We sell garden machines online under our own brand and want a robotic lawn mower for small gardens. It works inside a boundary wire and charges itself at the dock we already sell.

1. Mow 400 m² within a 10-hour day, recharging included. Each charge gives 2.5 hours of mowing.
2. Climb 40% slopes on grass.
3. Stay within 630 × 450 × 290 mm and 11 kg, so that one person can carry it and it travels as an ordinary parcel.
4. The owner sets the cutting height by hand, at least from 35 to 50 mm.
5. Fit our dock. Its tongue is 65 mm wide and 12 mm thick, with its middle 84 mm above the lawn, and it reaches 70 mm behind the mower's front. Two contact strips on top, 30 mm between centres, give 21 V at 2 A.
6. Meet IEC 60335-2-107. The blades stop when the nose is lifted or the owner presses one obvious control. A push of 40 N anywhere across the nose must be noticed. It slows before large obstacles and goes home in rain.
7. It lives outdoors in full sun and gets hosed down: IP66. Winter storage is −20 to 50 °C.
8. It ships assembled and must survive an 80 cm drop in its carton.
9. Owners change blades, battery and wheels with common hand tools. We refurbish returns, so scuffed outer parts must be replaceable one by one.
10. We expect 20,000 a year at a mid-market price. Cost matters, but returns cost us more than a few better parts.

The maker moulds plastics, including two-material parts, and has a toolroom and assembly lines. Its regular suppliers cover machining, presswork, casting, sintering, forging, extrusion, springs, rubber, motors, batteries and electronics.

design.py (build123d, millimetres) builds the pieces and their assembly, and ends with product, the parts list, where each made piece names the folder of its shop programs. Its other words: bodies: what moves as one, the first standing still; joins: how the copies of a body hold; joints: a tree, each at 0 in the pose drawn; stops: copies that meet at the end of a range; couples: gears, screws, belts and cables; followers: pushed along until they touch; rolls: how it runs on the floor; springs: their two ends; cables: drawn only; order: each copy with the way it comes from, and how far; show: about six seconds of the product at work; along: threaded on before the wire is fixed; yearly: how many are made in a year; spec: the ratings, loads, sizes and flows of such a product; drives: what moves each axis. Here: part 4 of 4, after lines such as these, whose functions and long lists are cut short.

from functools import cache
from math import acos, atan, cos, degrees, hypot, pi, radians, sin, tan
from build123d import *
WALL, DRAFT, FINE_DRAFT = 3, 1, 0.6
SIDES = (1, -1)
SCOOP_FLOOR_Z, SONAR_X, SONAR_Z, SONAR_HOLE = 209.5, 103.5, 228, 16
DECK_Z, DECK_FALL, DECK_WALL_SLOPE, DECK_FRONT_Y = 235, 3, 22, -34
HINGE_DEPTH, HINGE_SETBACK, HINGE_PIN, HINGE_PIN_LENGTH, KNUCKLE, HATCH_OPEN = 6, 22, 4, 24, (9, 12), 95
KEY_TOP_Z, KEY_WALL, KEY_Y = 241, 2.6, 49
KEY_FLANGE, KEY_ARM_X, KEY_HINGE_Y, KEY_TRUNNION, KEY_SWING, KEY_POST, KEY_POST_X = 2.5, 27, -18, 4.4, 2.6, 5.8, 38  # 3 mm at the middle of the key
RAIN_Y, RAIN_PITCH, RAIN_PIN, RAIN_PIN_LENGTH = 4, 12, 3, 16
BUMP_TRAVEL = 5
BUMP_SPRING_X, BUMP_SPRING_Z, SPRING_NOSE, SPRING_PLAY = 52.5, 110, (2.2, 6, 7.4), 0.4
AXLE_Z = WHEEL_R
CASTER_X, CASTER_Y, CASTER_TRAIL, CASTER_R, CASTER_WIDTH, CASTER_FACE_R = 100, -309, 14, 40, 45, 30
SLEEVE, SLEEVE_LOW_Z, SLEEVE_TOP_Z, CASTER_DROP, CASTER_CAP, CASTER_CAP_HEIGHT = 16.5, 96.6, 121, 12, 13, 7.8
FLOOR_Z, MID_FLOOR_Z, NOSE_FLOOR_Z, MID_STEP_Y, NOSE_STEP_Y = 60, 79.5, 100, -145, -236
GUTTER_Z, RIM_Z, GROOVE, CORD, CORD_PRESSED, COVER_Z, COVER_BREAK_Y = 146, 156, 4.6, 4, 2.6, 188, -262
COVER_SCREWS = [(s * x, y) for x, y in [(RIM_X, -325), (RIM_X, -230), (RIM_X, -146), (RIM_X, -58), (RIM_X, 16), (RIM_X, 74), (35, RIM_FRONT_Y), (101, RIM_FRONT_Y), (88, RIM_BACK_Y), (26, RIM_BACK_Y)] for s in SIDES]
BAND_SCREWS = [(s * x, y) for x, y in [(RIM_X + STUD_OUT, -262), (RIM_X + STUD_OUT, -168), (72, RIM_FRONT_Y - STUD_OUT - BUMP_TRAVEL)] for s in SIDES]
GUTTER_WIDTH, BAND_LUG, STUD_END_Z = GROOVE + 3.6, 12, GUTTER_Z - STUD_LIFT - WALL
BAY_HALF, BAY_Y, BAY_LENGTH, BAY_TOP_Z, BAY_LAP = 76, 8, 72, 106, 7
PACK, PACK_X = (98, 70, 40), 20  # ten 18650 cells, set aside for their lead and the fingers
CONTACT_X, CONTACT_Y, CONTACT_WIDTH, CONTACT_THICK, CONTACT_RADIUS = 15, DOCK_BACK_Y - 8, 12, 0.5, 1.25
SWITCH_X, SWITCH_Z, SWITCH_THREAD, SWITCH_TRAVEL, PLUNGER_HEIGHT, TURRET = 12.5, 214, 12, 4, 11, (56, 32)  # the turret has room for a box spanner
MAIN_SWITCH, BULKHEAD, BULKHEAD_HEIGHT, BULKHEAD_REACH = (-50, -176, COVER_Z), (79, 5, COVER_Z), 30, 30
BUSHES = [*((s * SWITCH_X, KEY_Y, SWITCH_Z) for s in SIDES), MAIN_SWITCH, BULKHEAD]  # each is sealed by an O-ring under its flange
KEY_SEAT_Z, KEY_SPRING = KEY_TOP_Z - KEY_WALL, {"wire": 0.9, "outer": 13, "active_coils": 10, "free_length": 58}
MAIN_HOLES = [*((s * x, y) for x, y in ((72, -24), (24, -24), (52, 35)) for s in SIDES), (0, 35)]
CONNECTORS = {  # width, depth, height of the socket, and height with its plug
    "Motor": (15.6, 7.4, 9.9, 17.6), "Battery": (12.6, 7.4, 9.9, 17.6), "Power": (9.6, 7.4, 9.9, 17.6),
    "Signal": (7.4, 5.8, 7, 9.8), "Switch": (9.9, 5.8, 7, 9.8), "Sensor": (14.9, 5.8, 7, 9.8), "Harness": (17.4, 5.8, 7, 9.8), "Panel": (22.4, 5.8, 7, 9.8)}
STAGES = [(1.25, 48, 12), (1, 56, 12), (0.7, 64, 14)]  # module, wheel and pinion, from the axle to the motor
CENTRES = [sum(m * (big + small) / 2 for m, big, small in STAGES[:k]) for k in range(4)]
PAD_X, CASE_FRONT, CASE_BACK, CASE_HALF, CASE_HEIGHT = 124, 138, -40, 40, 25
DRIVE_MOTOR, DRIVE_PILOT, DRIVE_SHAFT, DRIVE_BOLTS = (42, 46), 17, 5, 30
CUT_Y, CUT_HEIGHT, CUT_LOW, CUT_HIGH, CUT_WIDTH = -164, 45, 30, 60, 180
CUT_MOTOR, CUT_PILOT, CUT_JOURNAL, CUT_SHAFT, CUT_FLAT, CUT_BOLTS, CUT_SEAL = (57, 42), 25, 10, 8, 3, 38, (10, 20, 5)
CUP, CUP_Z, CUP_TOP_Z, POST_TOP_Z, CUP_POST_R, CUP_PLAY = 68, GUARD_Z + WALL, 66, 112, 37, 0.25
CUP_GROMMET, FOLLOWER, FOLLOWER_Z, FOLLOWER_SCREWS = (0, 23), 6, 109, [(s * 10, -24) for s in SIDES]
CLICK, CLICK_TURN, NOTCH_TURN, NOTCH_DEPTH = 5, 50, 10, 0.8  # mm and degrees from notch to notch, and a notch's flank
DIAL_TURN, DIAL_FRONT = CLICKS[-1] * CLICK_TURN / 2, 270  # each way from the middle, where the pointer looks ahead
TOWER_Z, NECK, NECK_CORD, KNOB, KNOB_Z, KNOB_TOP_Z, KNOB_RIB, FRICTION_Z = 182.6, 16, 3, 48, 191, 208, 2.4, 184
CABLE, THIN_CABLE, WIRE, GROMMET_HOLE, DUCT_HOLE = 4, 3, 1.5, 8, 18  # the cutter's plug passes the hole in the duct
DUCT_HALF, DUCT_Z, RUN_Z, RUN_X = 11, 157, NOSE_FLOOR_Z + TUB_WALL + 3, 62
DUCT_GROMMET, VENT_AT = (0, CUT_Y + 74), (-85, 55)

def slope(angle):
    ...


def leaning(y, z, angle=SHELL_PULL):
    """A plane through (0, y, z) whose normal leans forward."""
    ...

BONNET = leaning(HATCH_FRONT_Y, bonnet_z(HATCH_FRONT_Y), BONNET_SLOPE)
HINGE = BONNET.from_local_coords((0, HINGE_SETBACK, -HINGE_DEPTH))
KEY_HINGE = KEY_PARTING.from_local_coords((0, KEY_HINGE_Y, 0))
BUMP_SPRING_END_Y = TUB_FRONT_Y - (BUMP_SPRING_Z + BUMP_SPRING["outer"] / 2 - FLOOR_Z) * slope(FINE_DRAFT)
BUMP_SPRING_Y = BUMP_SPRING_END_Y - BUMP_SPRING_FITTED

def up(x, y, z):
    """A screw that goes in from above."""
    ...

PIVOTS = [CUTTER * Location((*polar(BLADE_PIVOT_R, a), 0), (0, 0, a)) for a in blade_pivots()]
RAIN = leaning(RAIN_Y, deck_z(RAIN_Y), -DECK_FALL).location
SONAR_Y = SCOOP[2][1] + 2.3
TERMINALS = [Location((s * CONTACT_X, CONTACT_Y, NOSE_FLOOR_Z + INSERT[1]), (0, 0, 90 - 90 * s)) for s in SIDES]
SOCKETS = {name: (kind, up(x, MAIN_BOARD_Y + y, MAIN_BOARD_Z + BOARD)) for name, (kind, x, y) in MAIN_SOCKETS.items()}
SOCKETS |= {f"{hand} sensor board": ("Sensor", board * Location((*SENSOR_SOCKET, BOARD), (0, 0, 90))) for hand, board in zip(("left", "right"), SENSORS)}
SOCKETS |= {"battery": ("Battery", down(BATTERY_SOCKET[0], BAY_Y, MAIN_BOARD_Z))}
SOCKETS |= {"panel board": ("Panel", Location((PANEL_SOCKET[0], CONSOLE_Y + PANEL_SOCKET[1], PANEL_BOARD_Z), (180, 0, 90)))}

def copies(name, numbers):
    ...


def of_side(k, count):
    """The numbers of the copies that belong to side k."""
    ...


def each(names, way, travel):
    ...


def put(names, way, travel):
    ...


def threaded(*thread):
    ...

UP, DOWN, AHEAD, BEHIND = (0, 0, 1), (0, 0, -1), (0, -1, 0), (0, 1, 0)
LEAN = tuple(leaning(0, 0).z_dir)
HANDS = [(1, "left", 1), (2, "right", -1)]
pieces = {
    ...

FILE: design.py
    "Bulkhead plug": {"bought": "sealed M12 angled plug IP67, 8-pin, keyed, with a coupling screw", "finish": "black plastic", "grams": 15, "threads": [threaded(12, 1, (0, 0, 12), (0, 0, 5))]},
    "Ultrasonic sensor": {"bought": "sealed ultrasonic transducer 40 kHz, 16 mm, in its sleeve", "finish": "black plastic", "grams": 5},
    **{f"{kind} {half}": {"bought": f"{series} {half}, keyed", "finish": finish, "grams": round(CONNECTORS[kind][0] * CONNECTORS[kind][2] / 130, 1)} for half in ("socket", "plug") for kind, series, finish in (
        ("Battery", "Micro-Fit 3.0 6-pin, 5 A a pin,", "black plastic"), ("Power", "Micro-Fit 3.0 4-pin 5 A", "black plastic"), ("Motor", "Micro-Fit 3.0 8-pin 5 A", "black plastic"),
        *((kind, f"JST XH {pins}-pin", "white plastic") for kind, pins in (("Signal", 2), ("Switch", 3), ("Sensor", 5), ("Harness", 6), ("Panel", 8))))},
    "Display": {"bought": "LCD module 128 x 64, SPI, 3.3 V 0.1 W", "finish": "#8f9c86 plastic", "grams": 20},
}

bodies = {"chassis": ["Chassis tub-1"]}
joins, joints, couples, stops, drives, followers, springs, gearboxes, casters, wheels = ([] for _ in range(10))

for k, hand, s in HANDS:
    out, inward = (s, 0, 0), (-s, 0, 0)
    turning = [f"{hand} wheel", f"{hand} second gear", f"{hand} first gear", f"{hand} rotor"]
    gears = [f"{name}-{k}" for name in ("Output gear", "Second gear", "First gear", "Motor pinion")]
    bearings = [[f"{where} bearing {ring} ring-{k}" for ring in ("inner", "outer")] for where in ("Inboard", "Outboard")]
    inner_rings, outer_rings = (copies(f"Caster bearing {ring} ring", of_side(k, 2)) for ring in ("inner", "outer"))
    bodies |= {
        turning[0]: [f"{name}-{k}" for name in ("Drive wheel", "Tyre", "Wheel cover", "Wheel washer", "Wheel screw, thread lock", "Wheel plug", "Wheel shaft", "Output gear", "Inboard bearing inner ring", "Outboard bearing inner ring")] + copies("Wheel cover screw", of_side(k, 5)),
        turning[1]: [gears[1], f"Second pinion-{k}", f"Pinion bush-{k}"], turning[2]: [gears[2]], turning[3]: [gears[3], f"Wheel motor rotor-{k}"],
        f"{hand} caster": [f"{name}-{k}" for name in ("Caster stem", "Magnet cap", "Lift magnet", "Stem collar", "Caster washer", "Push nut", "Stem push nut")] + inner_rings,
        f"{hand} caster wheel": [f"Caster wheel-{k}", f"Caster wheel cover-{k}", *outer_rings],
        f"{hand} plunger": [f"Stop switch plunger-{k}"],
    }
    joints += [{"name": name, "type": "hinge", "on": "chassis", "moves": name, "at": [s * (PAD_X + 10), -x, AXLE_Z], "axis": [1, 0, 0]} for name, x in zip(turning, CENTRES)]
    joints += [
        {"name": f"{hand} caster", "type": "turn-slide", "on": "chassis", "moves": f"{hand} caster", "at": [s * CASTER_X, CASTER_Y, NOSE_FLOOR_Z + 10], "axis": [0, 0, 1], "range": {"slide": [-CASTER_DROP, 0], "turn": [-180, 180]}, "lifted": True, "holds_by": "load"},
        {"name": f"{hand} caster wheel", "type": "hinge", "on": f"{hand} caster", "moves": f"{hand} caster wheel", "at": [s * CASTER_X, CASTER_Y + CASTER_TRAIL, CASTER_R], "axis": [1, 0, 0]},
        {"name": f"{hand} plunger", "type": "slide", "on": "chassis", "moves": f"{hand} plunger", "at": [s * SWITCH_X, KEY_Y, SWITCH_Z], "axis": [0, 0, 1], "range": [-SWITCH_TRAVEL, 0]},
    ]
    couples += [{"follows": turning[n + 1], "drive": turning[n], "ratio": -big / small, "between": [gears[n + 1] if n else f"Second pinion-{k}", gears[n]]} for n, (_, big, small) in enumerate(STAGES)]
    followers += [{"joint": f"{hand} plunger", "between": [f"Stop switch plunger-{k}", "Stop key-1"], "toward": 1}]
    stops += [{"joint": f"{hand} caster.slide", "at": -CASTER_DROP, "between": [f"Stem push nut-{k}", f"Caster housing-{k}"]}, {"joint": f"{hand} caster.slide", "at": 0, "between": [f"Stem collar-{k}", f"Caster housing-{k}"]}]
    springs += [{"copy": f"Key spring-{k}", "from": ["chassis", [s * KEY_POST_X, KEY_Y, COVER_Z]], "to": ["stop key", [s * KEY_POST_X, KEY_Y, KEY_SEAT_Z]]}]
    drives += [{"joint": turning[0], "by": [f"Wheel motor-{k}", f"Wheel motor rotor-{k}"], "rated": 4.1, "peak": 7.3, "speed": 193}]  # through 85.3 : 1, at 1.4 A and 2.5 A; 0.35 m/s on the lawn
    # Teeth and pins run in a PAO lithium grease that suits acetal, 8 g in each case
    # Glue on the gears is retaining compound; the wheel's weld is ultrasonic. The push nuts hold by the bite of their teeth
    joins += [[f"{a}-{k}", f"{b}-{k}", how] for a, b, how in (
        ("Tyre", "Drive wheel", "overmould"), ("Wheel plug", "Wheel cover", "press"), ("Motor pinion", "Wheel motor rotor", "glue"), ("Second gear", "Second pinion", "glue"), ("Pinion bush", "Second pinion", "press"), ("Wheel shaft seal", "Gear case", "press"),
        ("Outboard bearing outer ring", "Gear case", "press"), ("Inboard bearing outer ring", "Motor plate", "press"), ("Outboard bearing inner ring", "Wheel shaft", "press"),
        ("Stem collar", "Caster stem", "weld"), ("Magnet cap", "Caster stem", "glue"), ("Stem push nut", "Caster stem", "press"), ("Lift magnet", "Magnet cap", "glue"), ("Push nut", "Caster stem", "press"), ("Caster wheel cover", "Caster wheel", "weld"))]
    joins += [[pin, f"Gear case-{k}", "press"] for pin in copies("Gear pin", of_side(k, 2))] + [[ring, f"Caster wheel-{k}", "press"] for ring in outer_rings]
    joins += [[f"{a}-{k}", f"{b}-1", how] for a, b, how in (("Hatch pin", "Hatch", "press"), ("Rain pin", "Rain sensor", "glue"), ("Ultrasonic sensor", "Shell", "glue"))]  # the hatch pins hold by the ridges of their grooves, which are not drawn
    gearboxes += [
        {"group": f"{hand} motor", "steps": [{"put": [f"Motor plate-{k}"]}, put(bearings[0], out, 12), put([f"Wheel motor-{k}", f"Wheel motor rotor-{k}"], inward, 22),
                                             put(copies("Wheel motor screw, thread lock", of_side(k, 4)), out, 22), put(gears[3], out, 12)]},
        {"group": f"{hand} cluster", "steps": [{"put": [f"Second pinion-{k}"]}, put(gears[1], out, 8), put(f"Pinion bush-{k}", out, 18)]},
        {"group": f"{hand} gearbox", "steps": [{"put": [f"Gear case-{k}"]}, put(bearings[1], inward, 32), put(copies("Gear pin", of_side(k, 2)), inward, 30), put(f"Wheel shaft-{k}", inward, 70),
                                               put(f"Wheel shaft seal-{k}", out, 35), *each([f"@{hand} cluster", gears[2], gears[0]], inward, 30), put(f"@{hand} motor", inward, 22),
                                               put(copies("Motor plate screw", of_side(k, 4)), inward, 60)]},
        put(f"Gear case gasket-{k}", out, 20), put(f"@{hand} gearbox", out, 70), put(copies("Gear case screw", of_side(k, 4)), out, 70)]
    # The wheel goes on its stem and its cover is welded at the bench; the caster is then swivelled clear of each of its screws
    casters += [
        {"group": f"{hand} swivel", "steps": [{"put": [f"Caster stem-{k}"]}, *each([f"Stem collar-{k}", f"Caster housing-{k}"], UP, 45), put(f"Stem push nut-{k}", UP, 10), put(f"Magnet cap-{k}", UP, 12), put(f"Lift magnet-{k}", UP, 6)]},
        put(f"@{hand} swivel", DOWN, 90), put(copies("Caster screw", of_side(k, 3)), DOWN, 80),
        {"group": f"{hand} roller", "steps": [{"put": [f"Caster wheel-{k}"]}, *(put([inner, outer], (way, 0, 0), 10) for inner, outer, way in zip(inner_rings, outer_rings, (-1, 1)))]},
        *({"put": [name], "path": [[42, 0, 0], [0, 0, -60]]} for name in (f"Caster washer-{k}", f"@{hand} roller", f"Push nut-{k}", f"Caster wheel cover-{k}"))]
    # The tyre is injection moulded over the wheel
    wheels += [
        {"group": f"{hand} drive wheel", "steps": [{"put": [f"Drive wheel-{k}"]}, {"put": [f"Tyre-{k}"], "in_place": "poured"}, put(f"Wheel cover-{k}", out, 15), put(copies("Wheel cover screw", of_side(k, 5)), inward, 50)]},
        put(f"@{hand} drive wheel", out, 55), *each([f"{name}-{k}" for name in ("Wheel washer", "Wheel screw, thread lock", "Wheel plug")], out, 30)]

bodies |= {
    "cutter": ["Blade guard-1", "Motor cup-1", "Cup O-ring-1", "Cup grommet-1", "Cutter motor-1", "Cutter shaft seal-1", "Height follower-1", *copies("Cup screw", 3), *copies("Sealing washer", 4), *copies("Cutter motor screw, thread lock", 4), *copies("Follower screw", 2)],
    "disc": ["Blade disc-1", "Cutter motor rotor-1", "Disc hub-1", "Hub washer-1", "Hub screw, thread lock-1", *copies("Disc screw, thread lock", 3), *copies("Blade insert", 3), *copies("Blade screw, thread lock", 3)],
    **{f"blade {k}": [f"Blade-{k}"] for k in (1, 2, 3)},
    "knob": ["Height spindle-1", "Height cam-1", "Friction O-ring-1", "Cam clip-1", "Thrust clip-1", "Height knob-1", "Knob screw, thread lock-1"],
    "shell": ["Shell-1", "Bumper band-1", "Skirt-1", "Rear panel-1", "Hatch strike-1", "Rain sensor-1", *copies("Shell screw", 4), *copies("Skirt screw", 4), *copies("Skirt nose screw", 2),
              *copies("Bump magnet", 2), *copies("Rain pin", 2), *copies("Ultrasonic sensor", 2)],
    "hatch": ["Hatch-1", "Hatch magnet-1", *copies("Hatch pin", 2)],
    "stop key": ["Stop key-1"],
    "main switch": ["Main switch button-1"],
}
TRAVEL = [CUT_LOW - CUT_HEIGHT, MID_FLOOR_Z - CUP_Z - CUT_HEIGHT]  # from the lowest notch to the tub's floor, a little above the highest
joints += [
    {"name": "height knob", "type": "hinge", "on": "chassis", "moves": "knob", "at": [0, CUT_Y, TOWER_Z], "axis": [0, 0, 1], "range": [-DIAL_TURN, DIAL_TURN], "holds_by": ["Height cam-1", "Height follower-1"]},
    {"name": "cutting height", "type": "slide", "on": "chassis", "moves": "cutter", "at": [0, CUT_Y, CUT_HEIGHT + CUP_TOP_Z], "axis": [0, 0, 1], "range": TRAVEL},
    {"name": "disc", "type": "hinge", "on": "cutter", "moves": "disc", "at": [0, CUT_Y, CUT_HEIGHT + CUP_Z], "axis": [0, 0, 1]},
    *({"name": f"blade {k}", "type": "hinge", "on": "disc", "moves": f"blade {k}", "at": list(pivot.position), "axis": [0, 0, 1], "slack": True} for k, pivot in enumerate(PIVOTS, 1)),
    # An obstacle pushes the shell back; its magnets pass the Hall switches on the sensor boards, and the controller brakes and backs off
    {"name": "bump", "type": "slide", "on": "chassis", "moves": "shell", "at": [0, BAND_SCREWS[2][1], STUD_END_Z], "axis": list(BEHIND), "range": [0, BUMP_TRAVEL]},
    # A magnet holds the hatch shut; open, it leans past its centre against a step
    {"name": "hatch", "type": "hinge", "on": "shell", "moves": "hatch", "at": list(HINGE), "axis": [1, 0, 0], "range": [0, HATCH_OPEN], "holds_by": "hand"},
    # The key springs back; the latch on the main board keeps the mower stopped until it is started at the panel
    {"name": "stop key", "type": "hinge", "on": "shell", "moves": "stop key", "at": list(KEY_HINGE), "axis": [1, 0, 0], "range": [-KEY_SWING, 0]},
    {"name": "main switch", "type": "slide", "on": "chassis", "moves": "main switch", "at": list(MAIN_SWITCH), "axis": [0, 0, 1], "range": [-SWITCH_TRAVEL, 0], "holds_by": ["Main switch button-1", "Main switch-1"]},
]
followers += [{"joint": "cutting height", "between": ["Height follower-1", "Height cam-1"], "toward": -1}]
stops += [{"joint": joint, "at": at, "between": [f"{a}-1", f"{b}-1"]} for joint, at, a, b in (
    ("height knob", -DIAL_TURN, "Height knob", "Inner cover"), ("height knob", DIAL_TURN, "Height knob", "Inner cover"), ("hatch", 0, "Hatch", "Shell"), ("hatch", HATCH_OPEN, "Hatch", "Inner cover"),
    ("stop key", 0, "Stop key", "Shell"), ("stop key", -KEY_SWING, "Stop key", "Inner cover"), ("bump", 0, "Bumper band", "Chassis tub"), ("bump", BUMP_TRAVEL, "Bumper band", "Chassis tub"))]
springs += [{"copy": f"Bump spring-{k}", "from": ["shell", [s * BUMP_SPRING_X, BUMP_SPRING_Y, BUMP_SPRING_Z]], "to": ["chassis", [s * BUMP_SPRING_X, BUMP_SPRING_END_Y, BUMP_SPRING_Z]]} for k, _, s in HANDS]
drives += [{"joint": "disc", "by": ["Cutter motor-1", "Cutter motor rotor-1"], "rated": 0.15, "peak": 0.25, "speed": 3100 * 6}]  # direct, at 3 A and 5 A
# The battery's gasket is stretched over the cover's spigot, and the inserts are melted in
joins += [["Battery pad-1", "Battery-1", "glue"], ["Battery gasket-1", "Battery cover-1", "press"], ["Rain sensor-1", "Shell-1", "glue"], ["Hatch strike-1", "Shell-1", "glue"], ["Hatch magnet-1", "Hatch-1", "glue"],
          ["Keypad film-1", "Inner cover-1", "glue"], ["Vent membrane-1", "Inner cover-1", "glue"], ["Display-1", "Panel board-1", "solder"], ["Cutter shaft seal-1", "Blade guard-1", "press"],
          *([insert, "Blade disc-1", "press"] for insert in copies("Blade insert", 3)), *([insert, "Chassis tub-1", "press"] for insert in copies("Contact insert", 2)),
          *([magnet, "Bumper band-1", "press"] for magnet in copies("Bump magnet", 2))]

sockets_on, plugs_on = {}, {}
for kind in CONNECTORS:
    for k, name in enumerate((name for name in SOCKETS if SOCKETS[name][0] == kind), 1):
        board = {"left sensor board": "Sensor board-1", "right sensor board": "Sensor board-2", "panel board": "Panel board-1"}.get(name, "Main board-1")
        if kind != "Battery":
            sockets_on.setdefault(board, []).append(f"{kind} socket-{k}")
            plugs_on.setdefault(board, []).append(f"{kind} plug-{k}")
        joins += [[f"{kind} socket-{k}", board, "solder"], [f"{kind} plug-{k}", f"{kind} socket-{k}", "press"]]  # a plug holds by its latch or its locking ramps


def fitted(board, way, *more):
    """A board with its sockets and their plugs."""
    return {"group": board[:-2].lower() + board[-2:], "steps": [{"put": [board]}, *more, put(sockets_on[board], way, 12), put(plugs_on[board], way, 15)]}


# The cutter unit comes with its plug, which passes the duct before the slit grommet goes round its lead. The shell's harness is plugged in before the shell is lowered.
# The friction ring is stretched into its groove, and each lead is plugged in once its board is screwed down
order = [
    {"put": ["Chassis tub-1"]}, put(copies("Contact insert", 2), UP, 60),
    {"group": "dial", "steps": [{"put": ["Height spindle-1"]}, {"put": ["Friction O-ring-1"], "in_place": "opened"}, *each(["Height follower-1", "Height cam-1"], DOWN, 45), put("Cam clip-1", (-1, 0, 0), 30)]},
    {"group": "cutter unit", "steps": [
        {"put": ["Blade guard-1"]}, put("Cutter shaft seal-1", UP, 12), put(["Cutter motor-1", "Cutter motor rotor-1"], UP, 25), put(copies("Sealing washer", 4), DOWN, 30), put(copies("Cutter motor screw, thread lock", 4), DOWN, 30),
        *each(["Cup O-ring-1", "Motor cup-1", "Cup grommet-1"], UP, 55), put(copies("Cup screw", 3), DOWN, 40), put("@dial", UP, 35), put(copies("Follower screw", 2), UP, 70)]},
    put("@cutter unit", DOWN, 145), {"put": ["Thrust clip-1"], "path": [[-20, 0, 0], [0, 0, 20]]}, put("Neck O-ring-1", UP, 25), put("Duct grommet-1", UP, 50),
    *gearboxes, *casters,
    put(copies("Charging contact", 2), DOWN, 110), put(copies("Contact screw, thread lock", 2), DOWN, 120), put(copies("Ring terminal", 2), UP, 60), put(copies("Contact nut", 2), UP, 60),
    put("Contact holder-1", DOWN, 110), put(copies("Holder screw", 2), DOWN, 120),
    fitted("Main board-1", UP, put("Battery socket-1", DOWN, 12)), fitted("Sensor board-1", DOWN), fitted("Sensor board-2", DOWN), *each(["@main board-1", "@sensor board-1", "@sensor board-2"], UP, 90),
    put(copies("Main board screw", len(MAIN_HOLES)) + copies("Sensor board screw", 4), UP, 90), put("Rim seal-1", UP, 60), fitted("Panel board-1", DOWN, put("Display-1", UP, 10)),
    {"group": "lid", "steps": [{"put": ["Inner cover-1"]}, put("@panel board-1", DOWN, 65), put(copies("Panel board screw", 4), DOWN, 65), put(["Keypad film-1", "Vent membrane-1", *copies("Bush O-ring", len(BUSHES))], UP, 60),
                               *(put([f"Stop switch-{k}", f"Stop switch plunger-{k}"], UP, 50) for k in (1, 2)), put(["Main switch-1", "Main switch button-1"], UP, 50), put("Bulkhead socket-1", UP, 50),
                               put([*copies("Switch nut", 3), "Bulkhead nut-1"], DOWN, 65)]},
    put("@lid", UP, 60), put(copies("Cover screw", len(COVER_SCREWS)), UP, 95), *each(["Height knob-1", "Knob screw, thread lock-1"], UP, 50), put(copies("Key spring", 2), UP, 55), put("Stop key-1", UP, 55),
    {"group": "bumper", "steps": [{"put": ["Bumper band-1"]}, put(copies("Bump magnet", 2), UP, 15), put(copies("Bump spring", 2), BEHIND, 30)]},
    {"put": ["@bumper"], "path": [[0, 0, STUD_END_Z - GUTTER_Z - 1], [0, -500, 0]]}, put(copies("Hanger washer", len(BAND_SCREWS)), DOWN, 160), put(copies("Band screw", len(BAND_SCREWS)), DOWN, 160),
    put("Rear panel-1", DOWN, 230), put(copies("Hanger washer", [len(BAND_SCREWS) + k for k in (1, 2)]), DOWN, 160), put(copies("Rear panel screw", 2), DOWN, 160),
    {"group": "rain probe", "steps": [{"put": ["Rain sensor-1"]}, put(copies("Rain pin", 2), tuple(leaning(0, 0, -DECK_FALL).z_dir), 18)]},
    {"group": "flap", "steps": [{"put": ["Hatch-1"]}, put("Hatch magnet-1", tuple(-BONNET.z_dir), 12)]},
    {"group": "top", "steps": [{"put": ["Shell-1"]}, put("Hatch strike-1", UP, 25), put("@rain probe", tuple(leaning(0, 0, -DECK_FALL).z_dir), 40), *({"put": [f"Ultrasonic sensor-{k}"], "path": [[0, 8, 0], [0, 0, -150]]} for k in (1, 2)), put("@flap", LEAN, 75),
                               *({"put": [f"Hatch pin-{k}"], "path": [[s * (HINGE_PIN_LENGTH + 1), 0, 0], [0, 0, -110]]} for k, _, s in HANDS)]},
    put("Bulkhead plug-1", UP, 50), put("@top", UP, 150), put(copies("Shell screw", 4), [-v for v in LEAN], 240),
    put("Skirt-1", DOWN, 105), put(copies("Skirt screw", 4) + copies("Skirt nose screw", 2), DOWN, 110), put("Handle-1", DOWN, 80), put(copies("Handle screw", 4), DOWN, 75),
    *wheels,
    {"group": "cutting disc", "steps": [{"put": ["Blade disc-1"]}, put(copies("Blade insert", 3), DOWN, 12), put("Disc hub-1", UP, 12), put(copies("Disc screw, thread lock", 3), DOWN, 12)]},
    *each(["@cutting disc", "Hub washer-1", "Hub screw, thread lock-1"], DOWN, 65), put(copies("Blade", 3), DOWN, 50), put(copies("Blade screw, thread lock", 3), DOWN, 60),
    {"group": "pack", "steps": [{"put": ["Battery-1"]}, put("Battery pad-1", UP, 10)]}, {"group": "bay cover", "steps": [{"put": ["Battery cover-1"]}, put("Battery gasket-1", UP, 8)]},
    *each(["@pack", "Battery plug-1", "@bay cover"], DOWN, 125), put(copies("Battery cover screw", 6), DOWN, 75),
]


def lead(d, colour, *corners, moving=0, on="cutter", bend=4):
    """A cable along straight runs with round bends; its first points may ride on the cutter or the shell."""
    corners, r = [Vector(*p) for p in corners], bend * d
    marks = [(corners[0], corners[1] - corners[0])]
    for a, b, c in zip(corners, corners[1:], corners[2:]):
        into, out = (b - a).normalized(), (c - b).normalized()
        back = r * slope(into.get_angle(out) / 2)
        marks += [(b - into * back, into), (b + out * back, out)]
    marks.append((corners[-1], corners[-1] - corners[-2]))
    marks = [mark for mark, following in zip(marks, marks[1:]) if (mark[0] - following[0]).length > 0.6] + marks[-1:]
    return {"d": d, "finish": f"{colour} rubber", "through": [[on if k < moving else "chassis", [round(v, 2) for v in p], [round(v, 3) for v in way.normalized()]] for k, (p, way) in enumerate(marks)]}


def plug(name, aside=0):
    """Where a lead enters its plug."""
    kind, place = SOCKETS[name]
    return tuple((place * up(aside, 0, CONNECTORS[kind][3])).position)


def into_plug(name, z, aside=0):
    """The last two corners of a lead that runs at height z."""
    return (*plug(name, aside)[:2], z), plug(name, aside)


# Rails: 18 V (21 V full) from the battery through a 10 A fuse on the main board; the controller keeps the sum under 7 A. The main switch passes it, or the dock's 21 V,
#   to the 3.3 V 0.6 A step-down converter and the 12 V regulator of the gate drivers and sonars; switched off, the motor rail is dead and the battery gives about 0.1 mA.
# Stop: a latch holds the motor rail's MOSFET on. Either stop switch, a broken stop lead or the controller clears it at once, and only a start at the panel sets it again;
#   the controller reads both switches and the latch, and brakes the motors through their bridges.
#   It also brakes the disc to a standstill before the mower reverses or turns on the spot.
# Charging: 21 V 2 A from the contacts through a 3 A fuse, a shunt, a MOSFET and a diode; the controller switches it on from 5 to 45 C in the pack, and off when the current has tapered.
#   Off the dock, a resistor drains what the diodes leak, so that the contacts are dead and the controller does not read a dock.
# Wheel motors (1.4 A, 2.5 A peak) and cutter motor (3 A, 5 A peak): a bridge of six MOSFETs and three gate drivers each, Hall encoders to the controller; cables of three phases and five thin cores.
# Battery: two pins a pole, and two for the thermistor. Switches: two soldered wires each. Charging contacts: a 0.5 mm2 wire each, on a ring terminal; brass and steel alone carry its clamping force.
# Sensor boards (lift, collision and boundary loop): five-core cables; a broken lead or a lost magnet reads as a collision. Panel: eight-core cable, SPI and key ladder.
# The shell's harness ends in one sealed plug: a screened cable for each sonar, and a wire for each rain pin, on a crimped sleeve that is not drawn
# The cutter's lead has a loop for its travel; those of the shell, the inner cover and the battery have loops, so that each comes off while it is plugged in.
OVER_Z, LOOP_Z, TIGHT = 170, 160, 3.1
CUP_LEAD, DUCT_LOOP = (CUP_GROMMET[0], CUT_Y + CUP_GROMMET[1]), (0, CUT_Y + 48)
PACK_END, PACK_LOOP_Z = PACK_X - PACK[0] / 2, FLOOR_Z + 10
cables = [
    lead(CABLE, "black", *((x, BAY_Y + y, PACK_LOOP_Z + z) for x, y, z in ((PACK_END, -22, 0), (8 - BAY_HALF, -22, 0), (8 - BAY_HALF, 26, 0), (PACK_END - 6, 26, 8), (PACK_END - 6, 0, 16))),
         *into_plug("battery", PACK_LOOP_Z + 18), bend=TIGHT),
    lead(CABLE, "black", (*CUP_LEAD, CUT_HEIGHT + CUP_Z + CUT_MOTOR[1]), *((*at, CUT_HEIGHT + CUP_TOP_Z + 24) for at in (CUP_LEAD, DUCT_LOOP)), *((*at, MID_FLOOR_Z + 11) for at in (DUCT_LOOP, DUCT_GROMMET)),
         (*DUCT_GROMMET, DUCT_Z + 22), *into_plug("cutter", DUCT_Z + 22), moving=4, bend=TIGHT),
    lead(CABLE, "grey", *reversed(into_plug("panel board", OVER_Z + 2)), *into_plug("panel", OVER_Z + 2)),
    lead(CABLE, "black", (*BULKHEAD[:2], COVER_Z - 13), (*BULKHEAD[:2], LOOP_Z), (BULKHEAD[0], -130, LOOP_Z), (107, -130, LOOP_Z), (107, plug("shell")[1], LOOP_Z - 12), *into_plug("shell", LOOP_Z - 12), bend=TIGHT),
    *(lead(WIRE, "brown", *((MAIN_SWITCH[0] + 3 * pole, MAIN_SWITCH[1], z) for z in (COVER_Z - 24, LOOP_Z - 3 - pole)), *((-76 + 2 * pole, y, LOOP_Z - 3 - pole) for y in (MAIN_SWITCH[1], 78 - 2 * pole)),
           (plug("main switch", -2.5 * pole)[0], 78 - 2 * pole, LOOP_Z - 3 - pole), *into_plug("main switch", LOOP_Z - 3 - pole, -2.5 * pole)) for pole in SIDES),
]
for k, hand, s in HANDS:
    motor, motor_x, sensor = (-CENTRES[3], AXLE_Z + 13), plug(f"{hand} motor")[0], plug(f"{hand} sensor board")
    colour, run_x, terminal = ("red", "black")[k - 1], 5 - RUN_X + s * WIRE * 0.55, (TERMINALS[k - 1] * up(14, 0, 1.9)).position
    pin, (x, y, z) = (RAIN * up(s * RAIN_PITCH / 2, 0, -11.5)).position, Vector(BULKHEAD) + Vector(s * 2, BULKHEAD_REACH, BULKHEAD_HEIGHT)
    cables += [
        lead(CABLE, "black", (s * (PAD_X - WALL - DRIVE_MOTOR[1]), *motor), (motor_x, *motor), (motor_x, motor[0], LOOP_Z), *into_plug(f"{hand} motor", LOOP_Z)),
        lead(CABLE, "grey", sensor, (*sensor[:2], RUN_Z + 2), (s * RUN_X, CUT_Y - 40, RUN_Z), (s * RUN_X, -84, RUN_Z), (s * RUN_X, -84, LOOP_Z - 3), *into_plug(f"{hand} sensor", LOOP_Z - 3)),
        lead(THIN_CABLE, "black", (s * SONAR_X, SONAR_Y + 8, SONAR_Z), (s * SONAR_X, -50, SONAR_Z), (s * 110, -40, COVER_Z + 8), (s * 110, 85, COVER_Z + 8), (x, 85, z - 8), (x, y + 20, z + 1.5), (x, y, z + 1.5), moving=3, on="shell"),
        lead(WIRE, colour, tuple(terminal), (s * 36, CONTACT_Y, terminal.Z), (s * 36, CASTER_Y - 10, RUN_Z + 10),
             (run_x, CASTER_Y + 50, RUN_Z + 10), (run_x, CUT_Y - 40, RUN_Z), (run_x, -68, RUN_Z), (run_x, -68, LOOP_Z - 12), *into_plug("charger", LOOP_Z - 12, s * WIRE)),
        lead(WIRE, "blue", tuple(pin), *((*at, COVER_Z + 6 + s) for at in ((pin.X, pin.Y), (pin.X, 22), (100, 22), (100, y + 30), (x, y + 30))), (x, y + 30, z - 2), (x, y, z - 2), moving=5, on="shell"),
        *(lead(WIRE, "yellow", *((s * SWITCH_X + 3 * pole, y, z) for y, z in ((KEY_Y, SWITCH_Z - 24), (KEY_Y, OVER_Z), (-25, OVER_Z), (-25, OVER_Z - 14))), *into_plug(f"{hand} stop", OVER_Z - 14, 1.25 * pole)) for pole in SIDES),
    ]

product = {
    "name": "Robotic lawn mower",
    "yearly": 20000,
    "pieces": pieces, "bodies": bodies, "joins": joins, "joints": joints, "couples": couples, "followers": followers, "stops": stops, "springs": springs, "drives": drives, "cables": cables, "order": order,
    "rolls": {"along": list(AHEAD), "wheels": [[f"{hand} {joint}", f"{name}-{k}"] for k, hand, _ in HANDS for joint, name in (("wheel", "Tyre"), ("caster wheel", "Caster wheel"))]},
    "show": [
        {"move": {"hatch": HATCH_OPEN}, "seconds": 0.8}, {"move": {"height knob": -DIAL_TURN}, "seconds": 0.6}, {"move": {"height knob": 2 * CLICK_TURN, "main switch": -SWITCH_TRAVEL}, "seconds": 0.9},
        {"move": {"hatch": 0, "main switch": 0}, "seconds": 0.7},
        {"move": {"roll": 600, "disc": -2880}, "seconds": 2.2, "steady": True},
        {"move": {"roll": 600 + BUMP_TRAVEL, "bump": BUMP_TRAVEL, "disc": -3000}, "seconds": 0.1}, {"move": {"roll": 560, "bump": 0}, "seconds": 0.3},
        {"move": {"left caster.turn": 40, "right caster.turn": 40}, "seconds": 0.6}, {"move": {"left caster.turn": 0, "right caster.turn": 0, "stop key": -KEY_SWING}, "seconds": 0.4}, {"move": {"stop key": 0}, "seconds": 0.3}],
    # watts is its mean draw, and celsius its range in storage (it mows from 0). The pieces as drawn, without leads and the boards' parts, weigh 8.8 kg
    "spec": {"size": [566, 402, 259], "grams": 9800, "volts": 18, "watts": 29, "run_hours": 3.1, "ip": 66, "use": "outdoor", "celsius": [-20, 50], "rpm": 3100},
}
